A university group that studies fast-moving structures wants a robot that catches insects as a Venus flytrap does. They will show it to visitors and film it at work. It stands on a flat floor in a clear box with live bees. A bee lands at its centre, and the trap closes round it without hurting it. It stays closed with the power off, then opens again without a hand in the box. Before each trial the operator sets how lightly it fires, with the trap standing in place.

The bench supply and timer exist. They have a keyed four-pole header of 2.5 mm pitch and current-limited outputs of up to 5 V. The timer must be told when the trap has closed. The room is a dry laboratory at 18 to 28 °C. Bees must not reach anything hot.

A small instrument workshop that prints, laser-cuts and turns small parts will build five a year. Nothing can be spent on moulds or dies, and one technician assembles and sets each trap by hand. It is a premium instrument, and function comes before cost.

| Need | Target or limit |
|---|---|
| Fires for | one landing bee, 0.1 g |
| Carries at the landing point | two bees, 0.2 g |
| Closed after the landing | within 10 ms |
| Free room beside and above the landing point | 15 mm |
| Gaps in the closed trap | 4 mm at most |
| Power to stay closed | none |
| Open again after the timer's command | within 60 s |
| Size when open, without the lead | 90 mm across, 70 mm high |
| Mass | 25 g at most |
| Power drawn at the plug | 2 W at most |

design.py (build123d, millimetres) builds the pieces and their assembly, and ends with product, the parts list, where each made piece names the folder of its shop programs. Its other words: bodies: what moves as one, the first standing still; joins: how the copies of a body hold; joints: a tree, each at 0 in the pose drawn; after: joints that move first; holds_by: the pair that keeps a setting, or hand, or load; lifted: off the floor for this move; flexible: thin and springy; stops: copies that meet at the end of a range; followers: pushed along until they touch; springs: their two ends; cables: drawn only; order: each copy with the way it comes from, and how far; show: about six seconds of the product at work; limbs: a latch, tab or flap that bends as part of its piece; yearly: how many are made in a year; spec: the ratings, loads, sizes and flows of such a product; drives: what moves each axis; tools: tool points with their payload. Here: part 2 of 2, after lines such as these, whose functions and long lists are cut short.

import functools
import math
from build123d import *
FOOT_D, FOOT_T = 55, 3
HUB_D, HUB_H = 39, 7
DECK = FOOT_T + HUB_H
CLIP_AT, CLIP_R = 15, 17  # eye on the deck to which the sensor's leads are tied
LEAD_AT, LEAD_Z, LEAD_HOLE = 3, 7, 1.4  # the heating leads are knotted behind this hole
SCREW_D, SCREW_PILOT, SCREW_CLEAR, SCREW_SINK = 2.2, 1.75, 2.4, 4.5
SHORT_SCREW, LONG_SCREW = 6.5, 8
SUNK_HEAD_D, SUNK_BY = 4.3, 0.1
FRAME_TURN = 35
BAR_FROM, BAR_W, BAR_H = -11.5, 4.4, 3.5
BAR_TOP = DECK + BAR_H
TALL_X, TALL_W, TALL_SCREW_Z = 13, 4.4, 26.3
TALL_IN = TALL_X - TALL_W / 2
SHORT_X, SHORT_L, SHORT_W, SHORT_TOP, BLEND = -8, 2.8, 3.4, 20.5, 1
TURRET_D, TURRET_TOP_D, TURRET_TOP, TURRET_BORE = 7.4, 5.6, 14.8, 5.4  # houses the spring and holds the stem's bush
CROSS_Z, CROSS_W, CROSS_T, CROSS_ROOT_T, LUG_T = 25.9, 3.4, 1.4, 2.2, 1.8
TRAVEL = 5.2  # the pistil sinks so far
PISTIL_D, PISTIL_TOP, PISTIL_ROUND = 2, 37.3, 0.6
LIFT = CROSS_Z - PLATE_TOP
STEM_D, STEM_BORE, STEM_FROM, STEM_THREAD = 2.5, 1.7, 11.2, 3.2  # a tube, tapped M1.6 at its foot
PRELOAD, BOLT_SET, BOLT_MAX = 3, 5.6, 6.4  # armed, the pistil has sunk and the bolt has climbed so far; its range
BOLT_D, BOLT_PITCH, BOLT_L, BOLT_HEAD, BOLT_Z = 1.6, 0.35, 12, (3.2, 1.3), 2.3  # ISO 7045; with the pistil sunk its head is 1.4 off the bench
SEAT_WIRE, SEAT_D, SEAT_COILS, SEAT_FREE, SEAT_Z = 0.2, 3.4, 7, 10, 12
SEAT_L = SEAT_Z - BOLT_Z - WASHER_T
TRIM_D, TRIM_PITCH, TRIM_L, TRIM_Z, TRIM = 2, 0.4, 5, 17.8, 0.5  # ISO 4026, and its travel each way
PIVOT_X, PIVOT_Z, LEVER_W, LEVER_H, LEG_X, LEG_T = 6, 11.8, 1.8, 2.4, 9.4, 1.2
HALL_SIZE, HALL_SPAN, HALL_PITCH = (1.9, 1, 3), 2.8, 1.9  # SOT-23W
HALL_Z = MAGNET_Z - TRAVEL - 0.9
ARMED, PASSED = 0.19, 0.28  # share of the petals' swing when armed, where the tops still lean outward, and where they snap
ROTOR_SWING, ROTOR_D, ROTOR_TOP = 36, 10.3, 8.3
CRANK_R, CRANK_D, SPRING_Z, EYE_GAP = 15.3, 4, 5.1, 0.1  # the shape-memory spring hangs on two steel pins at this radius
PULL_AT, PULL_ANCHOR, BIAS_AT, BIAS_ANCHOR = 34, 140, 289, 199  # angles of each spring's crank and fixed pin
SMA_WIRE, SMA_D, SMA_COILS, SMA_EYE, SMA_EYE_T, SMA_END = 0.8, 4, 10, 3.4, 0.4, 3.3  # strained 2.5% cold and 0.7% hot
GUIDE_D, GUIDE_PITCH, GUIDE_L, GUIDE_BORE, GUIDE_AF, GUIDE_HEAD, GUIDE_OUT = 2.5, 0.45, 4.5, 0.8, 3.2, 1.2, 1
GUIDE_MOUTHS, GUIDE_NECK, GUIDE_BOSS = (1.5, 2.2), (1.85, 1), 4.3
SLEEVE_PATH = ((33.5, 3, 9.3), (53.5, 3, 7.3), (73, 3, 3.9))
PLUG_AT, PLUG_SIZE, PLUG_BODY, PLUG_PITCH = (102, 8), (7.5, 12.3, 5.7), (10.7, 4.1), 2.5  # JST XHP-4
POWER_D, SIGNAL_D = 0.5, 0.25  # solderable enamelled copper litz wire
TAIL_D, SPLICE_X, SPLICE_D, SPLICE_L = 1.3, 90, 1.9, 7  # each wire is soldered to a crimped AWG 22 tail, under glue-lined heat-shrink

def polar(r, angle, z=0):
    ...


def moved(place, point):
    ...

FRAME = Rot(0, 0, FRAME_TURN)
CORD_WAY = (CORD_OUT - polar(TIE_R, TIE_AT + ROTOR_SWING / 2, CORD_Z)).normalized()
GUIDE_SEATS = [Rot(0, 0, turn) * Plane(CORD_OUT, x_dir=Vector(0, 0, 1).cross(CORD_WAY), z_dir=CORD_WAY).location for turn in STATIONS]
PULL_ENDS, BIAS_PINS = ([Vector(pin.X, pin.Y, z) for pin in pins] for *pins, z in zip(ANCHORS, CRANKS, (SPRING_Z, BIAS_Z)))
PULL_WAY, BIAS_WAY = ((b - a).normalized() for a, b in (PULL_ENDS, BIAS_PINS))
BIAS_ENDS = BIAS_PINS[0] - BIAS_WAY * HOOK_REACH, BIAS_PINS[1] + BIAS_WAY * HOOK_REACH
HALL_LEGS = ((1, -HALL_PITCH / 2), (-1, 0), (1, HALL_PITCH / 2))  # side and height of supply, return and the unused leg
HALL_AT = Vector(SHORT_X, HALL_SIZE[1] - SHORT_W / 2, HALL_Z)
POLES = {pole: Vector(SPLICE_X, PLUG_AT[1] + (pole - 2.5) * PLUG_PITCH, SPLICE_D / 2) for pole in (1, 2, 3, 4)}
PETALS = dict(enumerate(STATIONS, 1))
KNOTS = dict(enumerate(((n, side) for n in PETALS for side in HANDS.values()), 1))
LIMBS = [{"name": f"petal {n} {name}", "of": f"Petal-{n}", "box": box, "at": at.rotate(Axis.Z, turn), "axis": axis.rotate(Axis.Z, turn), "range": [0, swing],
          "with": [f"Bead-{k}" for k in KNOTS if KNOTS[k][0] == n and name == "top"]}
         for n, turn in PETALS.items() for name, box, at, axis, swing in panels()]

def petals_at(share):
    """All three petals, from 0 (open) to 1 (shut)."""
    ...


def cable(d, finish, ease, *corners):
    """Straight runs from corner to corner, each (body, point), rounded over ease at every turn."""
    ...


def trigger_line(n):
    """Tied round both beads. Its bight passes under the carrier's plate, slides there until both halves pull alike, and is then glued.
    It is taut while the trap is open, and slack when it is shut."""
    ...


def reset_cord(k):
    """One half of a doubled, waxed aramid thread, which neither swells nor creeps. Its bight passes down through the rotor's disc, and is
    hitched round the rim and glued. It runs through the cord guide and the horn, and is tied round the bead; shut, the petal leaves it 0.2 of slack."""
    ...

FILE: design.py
def lead(d, pole, start, in_sleeve):
    """A wire from its terminal through the sleeve to its splice."""
    sleeve = [Vector(point) + in_sleeve for point in SLEEVE_PATH]
    floor = Vector(SPLICE_X - 8, PLUG_AT[1] / 2 + in_sleeve[1], SPLICE_D / 2)
    return cable(d, "copper", 3, *start, *[("base", point) for point in (*sleeve, floor, POLES[pole] - (2, 0, 0), POLES[pole] + (SPLICE_L / 2, 0, 0))])


def tail(pole):
    """From the splice to the plug's crimp contact, SXH-001T-P0.6."""
    ends = POLES[pole] + (SPLICE_L / 2, 0, 0), POLES[pole] + (SPLICE_L, 0, 0), Vector(PLUG_AT[0], POLES[pole].Y, PLUG_BODY[1] / 2)
    return {"d": TAIL_D, "finish": "white plastic", "through": [["base", point, [1, 0, 0]] for point in ends]}


def through_wall(side):
    return [("base", polar(r, LEAD_AT, LEAD_Z) + polar(side * POWER_D * 0.6, LEAD_AT + 90)) for r in (HUB_D / 2 - 4, HUB_D / 2 + 3.5)]


def from_hall(side, height):
    """From a leg down the short upright, along the deck and through its eye."""
    x, y = SHORT_X + side * (HALL_SPAN / 2 + SIGNAL_D / 2), -TURRET_D / 2 - 0.8 + side * SIGNAL_D * 0.6
    way = [(x, HALL_AT.Y - 0.1, HALL_Z + height), (x, -BAR_W / 2 - 0.6, BAR_TOP + 1), (x, y, DECK + SIGNAL_D), (TALL_IN - 1, y, DECK + SIGNAL_D)]
    eye = [polar(r, CLIP_AT, DECK + z) + polar(side * SIGNAL_D * 0.6, CLIP_AT + 90) for r, z in ((CLIP_R - 2.5, 0.6), (CLIP_R + 2.5, 0.6), (CLIP_R + 8, -0.3))]
    return [("base", point) for point in (*[moved(FRAME, point) for point in way], *eye)]


# The fixed eye's heating lead lies on the foot, between the coil and the rotor's hub and under its spoke.
# The moving eye's lead goes on in a loop above the other one, which pays out as the rotor swings.
LOW, BARREL = FOOT_T + POWER_D, SMA_END - 1
SLACK_LOOP = [("rotor", polar(8, 10, LOW + 0.7)), ("base", polar(8, -27, LOW + 0.7)), ("base", polar(12.5, -17, LOW + 0.7)), ("base", polar(12, LEAD_AT + 1, LEAD_Z))]
LEADS = [
    lead(POWER_D, 1, [("base", PULL_ENDS[0] + PULL_WAY * BARREL), *[("base", polar(r, angle, LOW)) for r, angle in ((10.5, 148), (6.6, 108), (6.6, 66), (7, 15), (10, -3))], *through_wall(-1)], (0, -0.3, -0.6)),
    lead(POWER_D, 2, [("rotor", PULL_ENDS[1] - PULL_WAY * BARREL), ("rotor", polar(11.5, PULL_AT - 4, LOW + 0.7)), *SLACK_LOOP, through_wall(1)[-1]], (0, 0.3, -0.6)),
    lead(SIGNAL_D, 3, from_hall(*HALL_LEGS[1]), (0, -0.15, 0.3)),
    lead(SIGNAL_D, 4, from_hall(*HALL_LEGS[0]), (0, 0.15, 0.3)),
]

ALONG, ACROSS = polar(1, FRAME_TURN), polar(1, FRAME_TURN + 90)
ACTUATOR = "shape-memory linear actuator, NiTi spring 0.8 x 4, 10 coils, with crimped eyes, 2.2 A, 11 N at 85 C, 3.5 N cold, stroke 6.8 mm"
SET_TURN, FULL_TURN = (climb / BOLT_PITCH * 360 for climb in (BOLT_SET, BOLT_MAX))
TRIM_TURN = TRIM / TRIM_PITCH * 360
LEVER_SWING = 7  # a little more than the trim screw gives it


def sunk_screw(length, grams):
    return {"bought": f"countersunk tapping screw ST2.2 x {length}, head ISO 7050", "material": "steel", "finish": "zinc steel", "grams": grams,
            "threads": [{"male": True, "d": SCREW_D, "pitch": -0.8, "from": [0, 0, (SCREW_D - SUNK_HEAD_D) / 2], "to": [0, 0, -length]}]}


def thread(male, d, pitch, start, end):
    return {"male": male, "d": d, "pitch": pitch, "from": start, "to": end}


def put(copy, way, travel=10):
    return {"put": copy if isinstance(copy, list) else [copy], "from": way, "travel": travel}


ABOVE, BELOW = [0, 0, 1], [0, 0, -1]
PALE = "#e4e1da plastic"

product = {
    "name": "Robotic flytrap",
    "yearly": 5,  # a laboratory demonstrator
    "pieces": {
        "Foot": {"folder": "foot", "material": "acrylic", "finish": "clear"},
        "Hub": {"folder": "hub", "material": "PA12", "finish": PALE, "threads": [thread(False, GUIDE_D, GUIDE_PITCH, seat.position, moved(seat, (0, 0, GUIDE_OUT - GUIDE_L))) for seat in GUIDE_SEATS]},
        "Rotor": {"folder": "rotor", "material": "PA12", "finish": PALE},
        "Frame": {"folder": "frame", "material": "PA12", "finish": PALE},
        "Crosspiece": {"folder": "crosspiece", "material": "PA12", "finish": PALE},
        "Post": {"folder": "post", "material": "PA12", "finish": PALE},
        "Clamp strip": {"folder": "clamp_strip", "material": "resin", "finish": "clear"},
        "Petal": {"folder": "petal", "material": "PET", "finish": "clear", "flexible": True},
        "Seam strip": {"folder": "seam_strip", "material": "PET", "finish": "clear", "flexible": True},
        "Carrier": {"folder": "carrier", "material": "resin", "finish": "clear"},
        "Trim lever": {"folder": "trim_lever", "material": "resin", "finish": "clear"},
        "Stem": {"folder": "stem", "material": "aluminium 6061-T6", "finish": "aluminium", "threads": [thread(False, BOLT_D, BOLT_PITCH, [0, 0, 0], [0, 0, STEM_THREAD])]},
        "Pistil": {"folder": "pistil", "material": "PA6", "finish": "#a8968a plastic"},
        "Guide bush": {"folder": "guide_bush", "material": "PTFE", "finish": "white plastic"},
        "Stem bush": {"folder": "stem_bush", "material": "PTFE", "finish": "white plastic"},
        "Rotor bush": {"folder": "rotor_bush", "material": "PTFE", "finish": "white plastic"},
        "Seat washer": {"folder": "seat_washer", "material": "PTFE", "finish": "white plastic"},
        "Cord guide": {"folder": "cord_guide", "material": "brass C360", "finish": "nickel", "threads": [thread(True, GUIDE_D, GUIDE_PITCH, [0, 0, -GUIDE_L], [0, 0, -GUIDE_NECK[1]])]},
        "Bias spring": {"folder": "bias_spring", "material": "spring steel", "finish": "steel"},
        "Seat spring": {"folder": "seat_spring", "material": "spring steel", "finish": "steel"},
        # One bought spring; its moving eye is listed apart because it rides on the rotor, which has a plain bearing of its own
        "SMA spring": {"bought": ACTUATOR, "material": "NiTi", "finish": "blackened steel", "grams": 0.39},
        "SMA eye": {"bought": ACTUATOR, "material": "brass C260", "finish": "brass", "grams": 0.04},
        "Spring pin": {"bought": "grooved pin 1.6 x 3, round head, steel, ISO 8746", "material": "mild steel", "finish": "zinc steel", "grams": 0.076},
        "Hall switch": {"bought": "two-wire Hall switch A1152, SOT-23W, 5 V, 17 mA", "material": "epoxy", "finish": "black plastic", "grams": 0.015},
        "Magnet": {"bought": "MAGNET 1x3", "finish": "blackened steel"},
        "Cross pin": {"bought": "ISO2338 1x4"},
        "Preload bolt": {"bought": "ISO7045 M1.6x12"},
        "Trim screw": {"bought": "set screw M2 x 5, flat point, ISO 4026", "material": "steel", "finish": "blackened steel", "grams": 0.08, "threads": [thread(True, TRIM_D, -TRIM_PITCH, [0, 0, 0], [0, 0, -TRIM_L])]},
        "Screw": {"bought": "TAPPING 2.2x6.5", "finish": "blackened steel"},
        "Crosspiece screw": {"bought": "TAPPING 2.2x8", "finish": "blackened steel"},
        "Foot screw": sunk_screw(LONG_SCREW, 0.24),
        "Frame screw": sunk_screw(SHORT_SCREW, 0.2),
        "Bead": {"bought": "seed bead 1.5 x 1", "material": "glass", "finish": "clear", "grams": 0.004},
        "Sleeve": {"bought": "heat-shrink sleeve 3.5 x 40", "material": "polyolefin", "finish": "#1f3a68 plastic", "grams": 0.15},
        "Splice": {"bought": "glue-lined heat-shrink sleeve 1.9 x 7", "material": "polyolefin", "finish": "clear", "grams": 0.01},
        "Plug": {"bought": "plug JST XHP-4, keyed, 3 A, with four crimped AWG 22 tails", "material": "PA6", "finish": "white plastic", "grams": 0.5},
    },
    "bodies": {
        "base": ["Hub-1"],
        "pistil": ["Carrier-1", "Stem-1", "Pistil-1", "Magnet-1"],
        "bolt": ["Preload bolt-1", "Seat washer-1"],
        "trim screw": ["Trim screw-1"],
        "trim lever": ["Trim lever-1"],
        "rotor": ["Rotor-1", "Rotor bush-1", "SMA eye-1", "Spring pin-3", "Spring pin-4"],
    },
    # The glue is cyanoacrylate, over a primer on PET and nylon.
    "joins": [
        *[[f"{a}-{n}", f"{b}-{n}", "glue"] for n in PETALS for a, b in (("Petal", "Post"), ("Seam strip", "Clamp strip"), ("Clamp strip", "Post"))],
        *[[f"Seam strip-{n}", f"Petal-{n}", "weld"] for n in PETALS],
        *[[f"Bead-{k}", f"Petal-{n}", "glue"] for k, (n, _) in KNOTS.items()],
        *[[copy, "Frame-1", "glue"] for copy in ("Hall switch-1", "Cross pin-1", "Cross pin-2")],
        *[[copy, "Carrier-1", "glue"] for copy in ("Stem-1", "Magnet-1")],
        ["Pistil-1", "Stem-1", "glue"],
        ["Guide bush-1", "Crosspiece-1", "press"],
        ["Stem bush-1", "Frame-1", "press"],
        ["Rotor bush-1", "Rotor-1", "press"],
        *[[f"Spring pin-{k}", copy, "press"] for k, copy in enumerate(("Hub-1", "Hub-1", "Rotor-1", "Rotor-1"), 1)],
    ],
    "joints": [
        {"name": "pistil", "type": "slide", "on": "base", "moves": "pistil", "at": [0, 0, CROSS_Z], "axis": ABOVE, "range": [-TRAVEL, LIFT], "after": {"preload": SET_TURN}},
        # The bolt is set once, through the foot; a dab of varnish in its thread keeps it from walking.
        {"name": "preload", "type": "screw", "on": "pistil", "moves": "bolt", "at": [0, 0, STEM_FROM], "axis": ABOVE, "pitch": BOLT_PITCH, "range": [0, FULL_TURN],
         "lifted": True, "holds_by": ["Preload bolt-1", "Stem-1"]},
        # The trim screw forms its own thread in the nylon, and so turns stiffly and without play.
        {"name": "trim", "type": "screw", "on": "base", "moves": "trim screw", "at": moved(FRAME, (TALL_X, 0, TRIM_Z)), "axis": -ALONG, "pitch": TRIM_PITCH, "range": [-TRIM_TURN, TRIM_TURN],
         "holds_by": ["Trim screw-1", "Frame-1"]},
        {"name": "seat", "type": "hinge", "on": "base", "moves": "trim lever", "at": moved(FRAME, (PIVOT_X, 0, PIVOT_Z)), "axis": -ACROSS, "range": [-LEVER_SWING, LEVER_SWING]},
        {"name": "reset", "type": "hinge", "on": "base", "moves": "rotor", "at": [0, 0, SPRING_Z], "axis": ABOVE, "range": [0, ROTOR_SWING]},
    ],
    "limbs": LIMBS,
    "followers": [{"joint": "seat", "between": ["Trim lever-1", "Trim screw-1"], "toward": -1}],
    "stops": [
        {"joint": "pistil", "at": -TRAVEL, "between": ["Carrier-1", "Stem bush-1"]},
        {"joint": "pistil", "at": LIFT, "between": ["Carrier-1", "Crosspiece-1"]},
        {"joint": "reset", "at": 0, "between": ["Rotor-1", "Hub-1"]},
        {"joint": "reset", "at": ROTOR_SWING, "between": ["Rotor-1", "Hub-1"]},
    ],
    "springs": [
        {"copy": "SMA spring-1", "from": ["base", PULL_ENDS[0]], "to": ["rotor", PULL_ENDS[1]]},
        {"copy": "Bias spring-1", "from": ["base", BIAS_ENDS[0]], "to": ["rotor", BIAS_ENDS[1]]},
        {"copy": "Seat spring-1", "from": ["bolt", [0, 0, SEAT_Z - SEAT_L]], "to": ["trim lever", [0, 0, SEAT_Z]]},
    ],
    # Hot, the spring pulls with 11 N on an arm of 9.2 to 12.5, 11.2 at the load's peak, and stalls at about 15 N. It only pulls.
    "drives": [{"joint": "reset", "by": ["SMA spring-1", "SMA eye-1"], "rated": 0.123, "peak": 0.168, "speed": 2}],
    "tools": [{"on": "Pistil-1", "at": [0, 0, PISTIL_TOP], "payload_kg": 0.0002}],
    # Both rails come through the plug from the bench supply and its timer, whose off switch cuts the drive:
    #   heating, 1 V limited to 2.2 A: pole 1 - fixed eye - SMA spring - moving eye - pole 2. The coil takes 0.85 W and pulls
    #     through in 30 s; left on, it settles at about 135 C in its air gap. The timer cuts it 3 s after the Hall switch
    #     sees the pistil rise, or after 40 s, and then waits 90 s.
    #   sensing, 5 V: pole 4 - Hall switch - pole 3; the timer reads the step in its current when the pistil has sunk
    "cables": [*map(trigger_line, PETALS), *map(reset_cord, KNOTS), *LEADS, *map(tail, POLES)],
    "order": [
        {"put": ["Hub-1"]},
        {"group": "frame", "steps": [
            {"put": ["Frame-1"]}, put("Stem bush-1", ABOVE), put("Trim lever-1", BELOW, 12), put(["Cross pin-1", "Cross pin-2"], ACROSS),
            put("Trim screw-1", ALONG), put("Hall switch-1", -ACROSS)]},
        put("@frame", ABOVE), put("Frame screw-1", BELOW, 15),
        {"group": "carrier", "steps": [{"put": ["Carrier-1"]}, put("Stem-1", ABOVE, 16), put("Magnet-1", -ACROSS)]},
        put("@carrier", ABOVE, 25),
        {"group": "crosspiece", "steps": [{"put": ["Crosspiece-1"]}, put("Guide bush-1", ABOVE)]},
        put("@crosspiece", ACROSS), put("Crosspiece screw-1", ACROSS, 12),
        put("Pistil-1", ABOVE),
        # The rotor goes in with its cords hitched on, and they are threaded out through the guides.
        *[put(f"Cord guide-{n}", CORD_WAY.rotate(Axis.Z, turn)) for n, turn in PETALS.items()],
        {"group": "rotor", "steps": [{"put": ["Rotor-1"]}, put("Rotor bush-1", BELOW)]},
        put("@rotor", BELOW), put(["SMA spring-1", "SMA eye-1", "Bias spring-1"], BELOW), put([f"Spring pin-{k}" for k in range(1, 5)], BELOW),
        put("Foot-1", BELOW), put([f"Foot screw-{n}" for n in PETALS], BELOW, 12),
        # Lines and cords are tied to the beads outside the hub, and are tied anew there when a petal is changed.
        *[step for n, turn in PETALS.items() for step in (
            {"group": f"petal {n}", "steps": [{"put": [f"Petal-{n}"]}, *[put(f"{piece}-{n}", polar(way, 90 + turn), 15) for piece, way in (("Seam strip", 1), ("Clamp strip", 1), ("Post", -1))]]},
            *[put(copy, polar(1, 90 + turn), 15) for copy in (f"@petal {n}", f"Screw-{n}")])],
        *[put(f"Bead-{k}", polar(1, 90 + PETALS[n]), 5) for k, (n, _) in KNOTS.items()],
        *[put(copy, BELOW, 15) for copy in ("Seat spring-1", "Seat washer-1", "Preload bolt-1")],
        *[put(copy, [1, 0, 0], 20) for copy in ("Sleeve-1", [f"Splice-{pole}" for pole in POLES], "Plug-1")],
    ],
    "show": [
        {"move": {"preload": SET_TURN, "trim": -TRIM_TURN / 2, "pistil": 0.4 - PRELOAD, **petals_at(ARMED - 0.04)}, "seconds": 1},  # the bolt loads the petals
        {"move": {"trim": 0, "pistil": -PRELOAD, **petals_at(ARMED)}, "seconds": 0.6},  # the trim screw arms the trap
        {"move": {"pistil": -PRELOAD - 0.8, **petals_at(PASSED)}, "seconds": 0.4},  # a bee lands
        {"move": {"pistil": -TRAVEL, **petals_at(1)}, "seconds": 0.2},  # the petals snap shut
        {"move": {"pistil": -TRAVEL}, "seconds": 1},
        {"move": {"reset": 0.6 * ROTOR_SWING, **petals_at(0.45)}, "seconds": 0.7},  # the heated spring draws them open
        {"move": {"reset": ROTOR_SWING, "pistil": 0, **petals_at(0)}, "seconds": 0.6},  # they pop back, and lift the pistil
        {"move": {"reset": 0, "pistil": -PRELOAD, **petals_at(ARMED)}, "seconds": 0.9},  # it cools, and the seat spring arms the trap again
        {"move": {"preload": 0, "pistil": 0, **petals_at(0)}, "seconds": 0.8},  # the bolt unloads it
    ],
    "spec": {"grams": 21, "volts": 5, "watts": 2, "loads": [{"on": "Pistil-1", "newtons": 0.002}]},
}
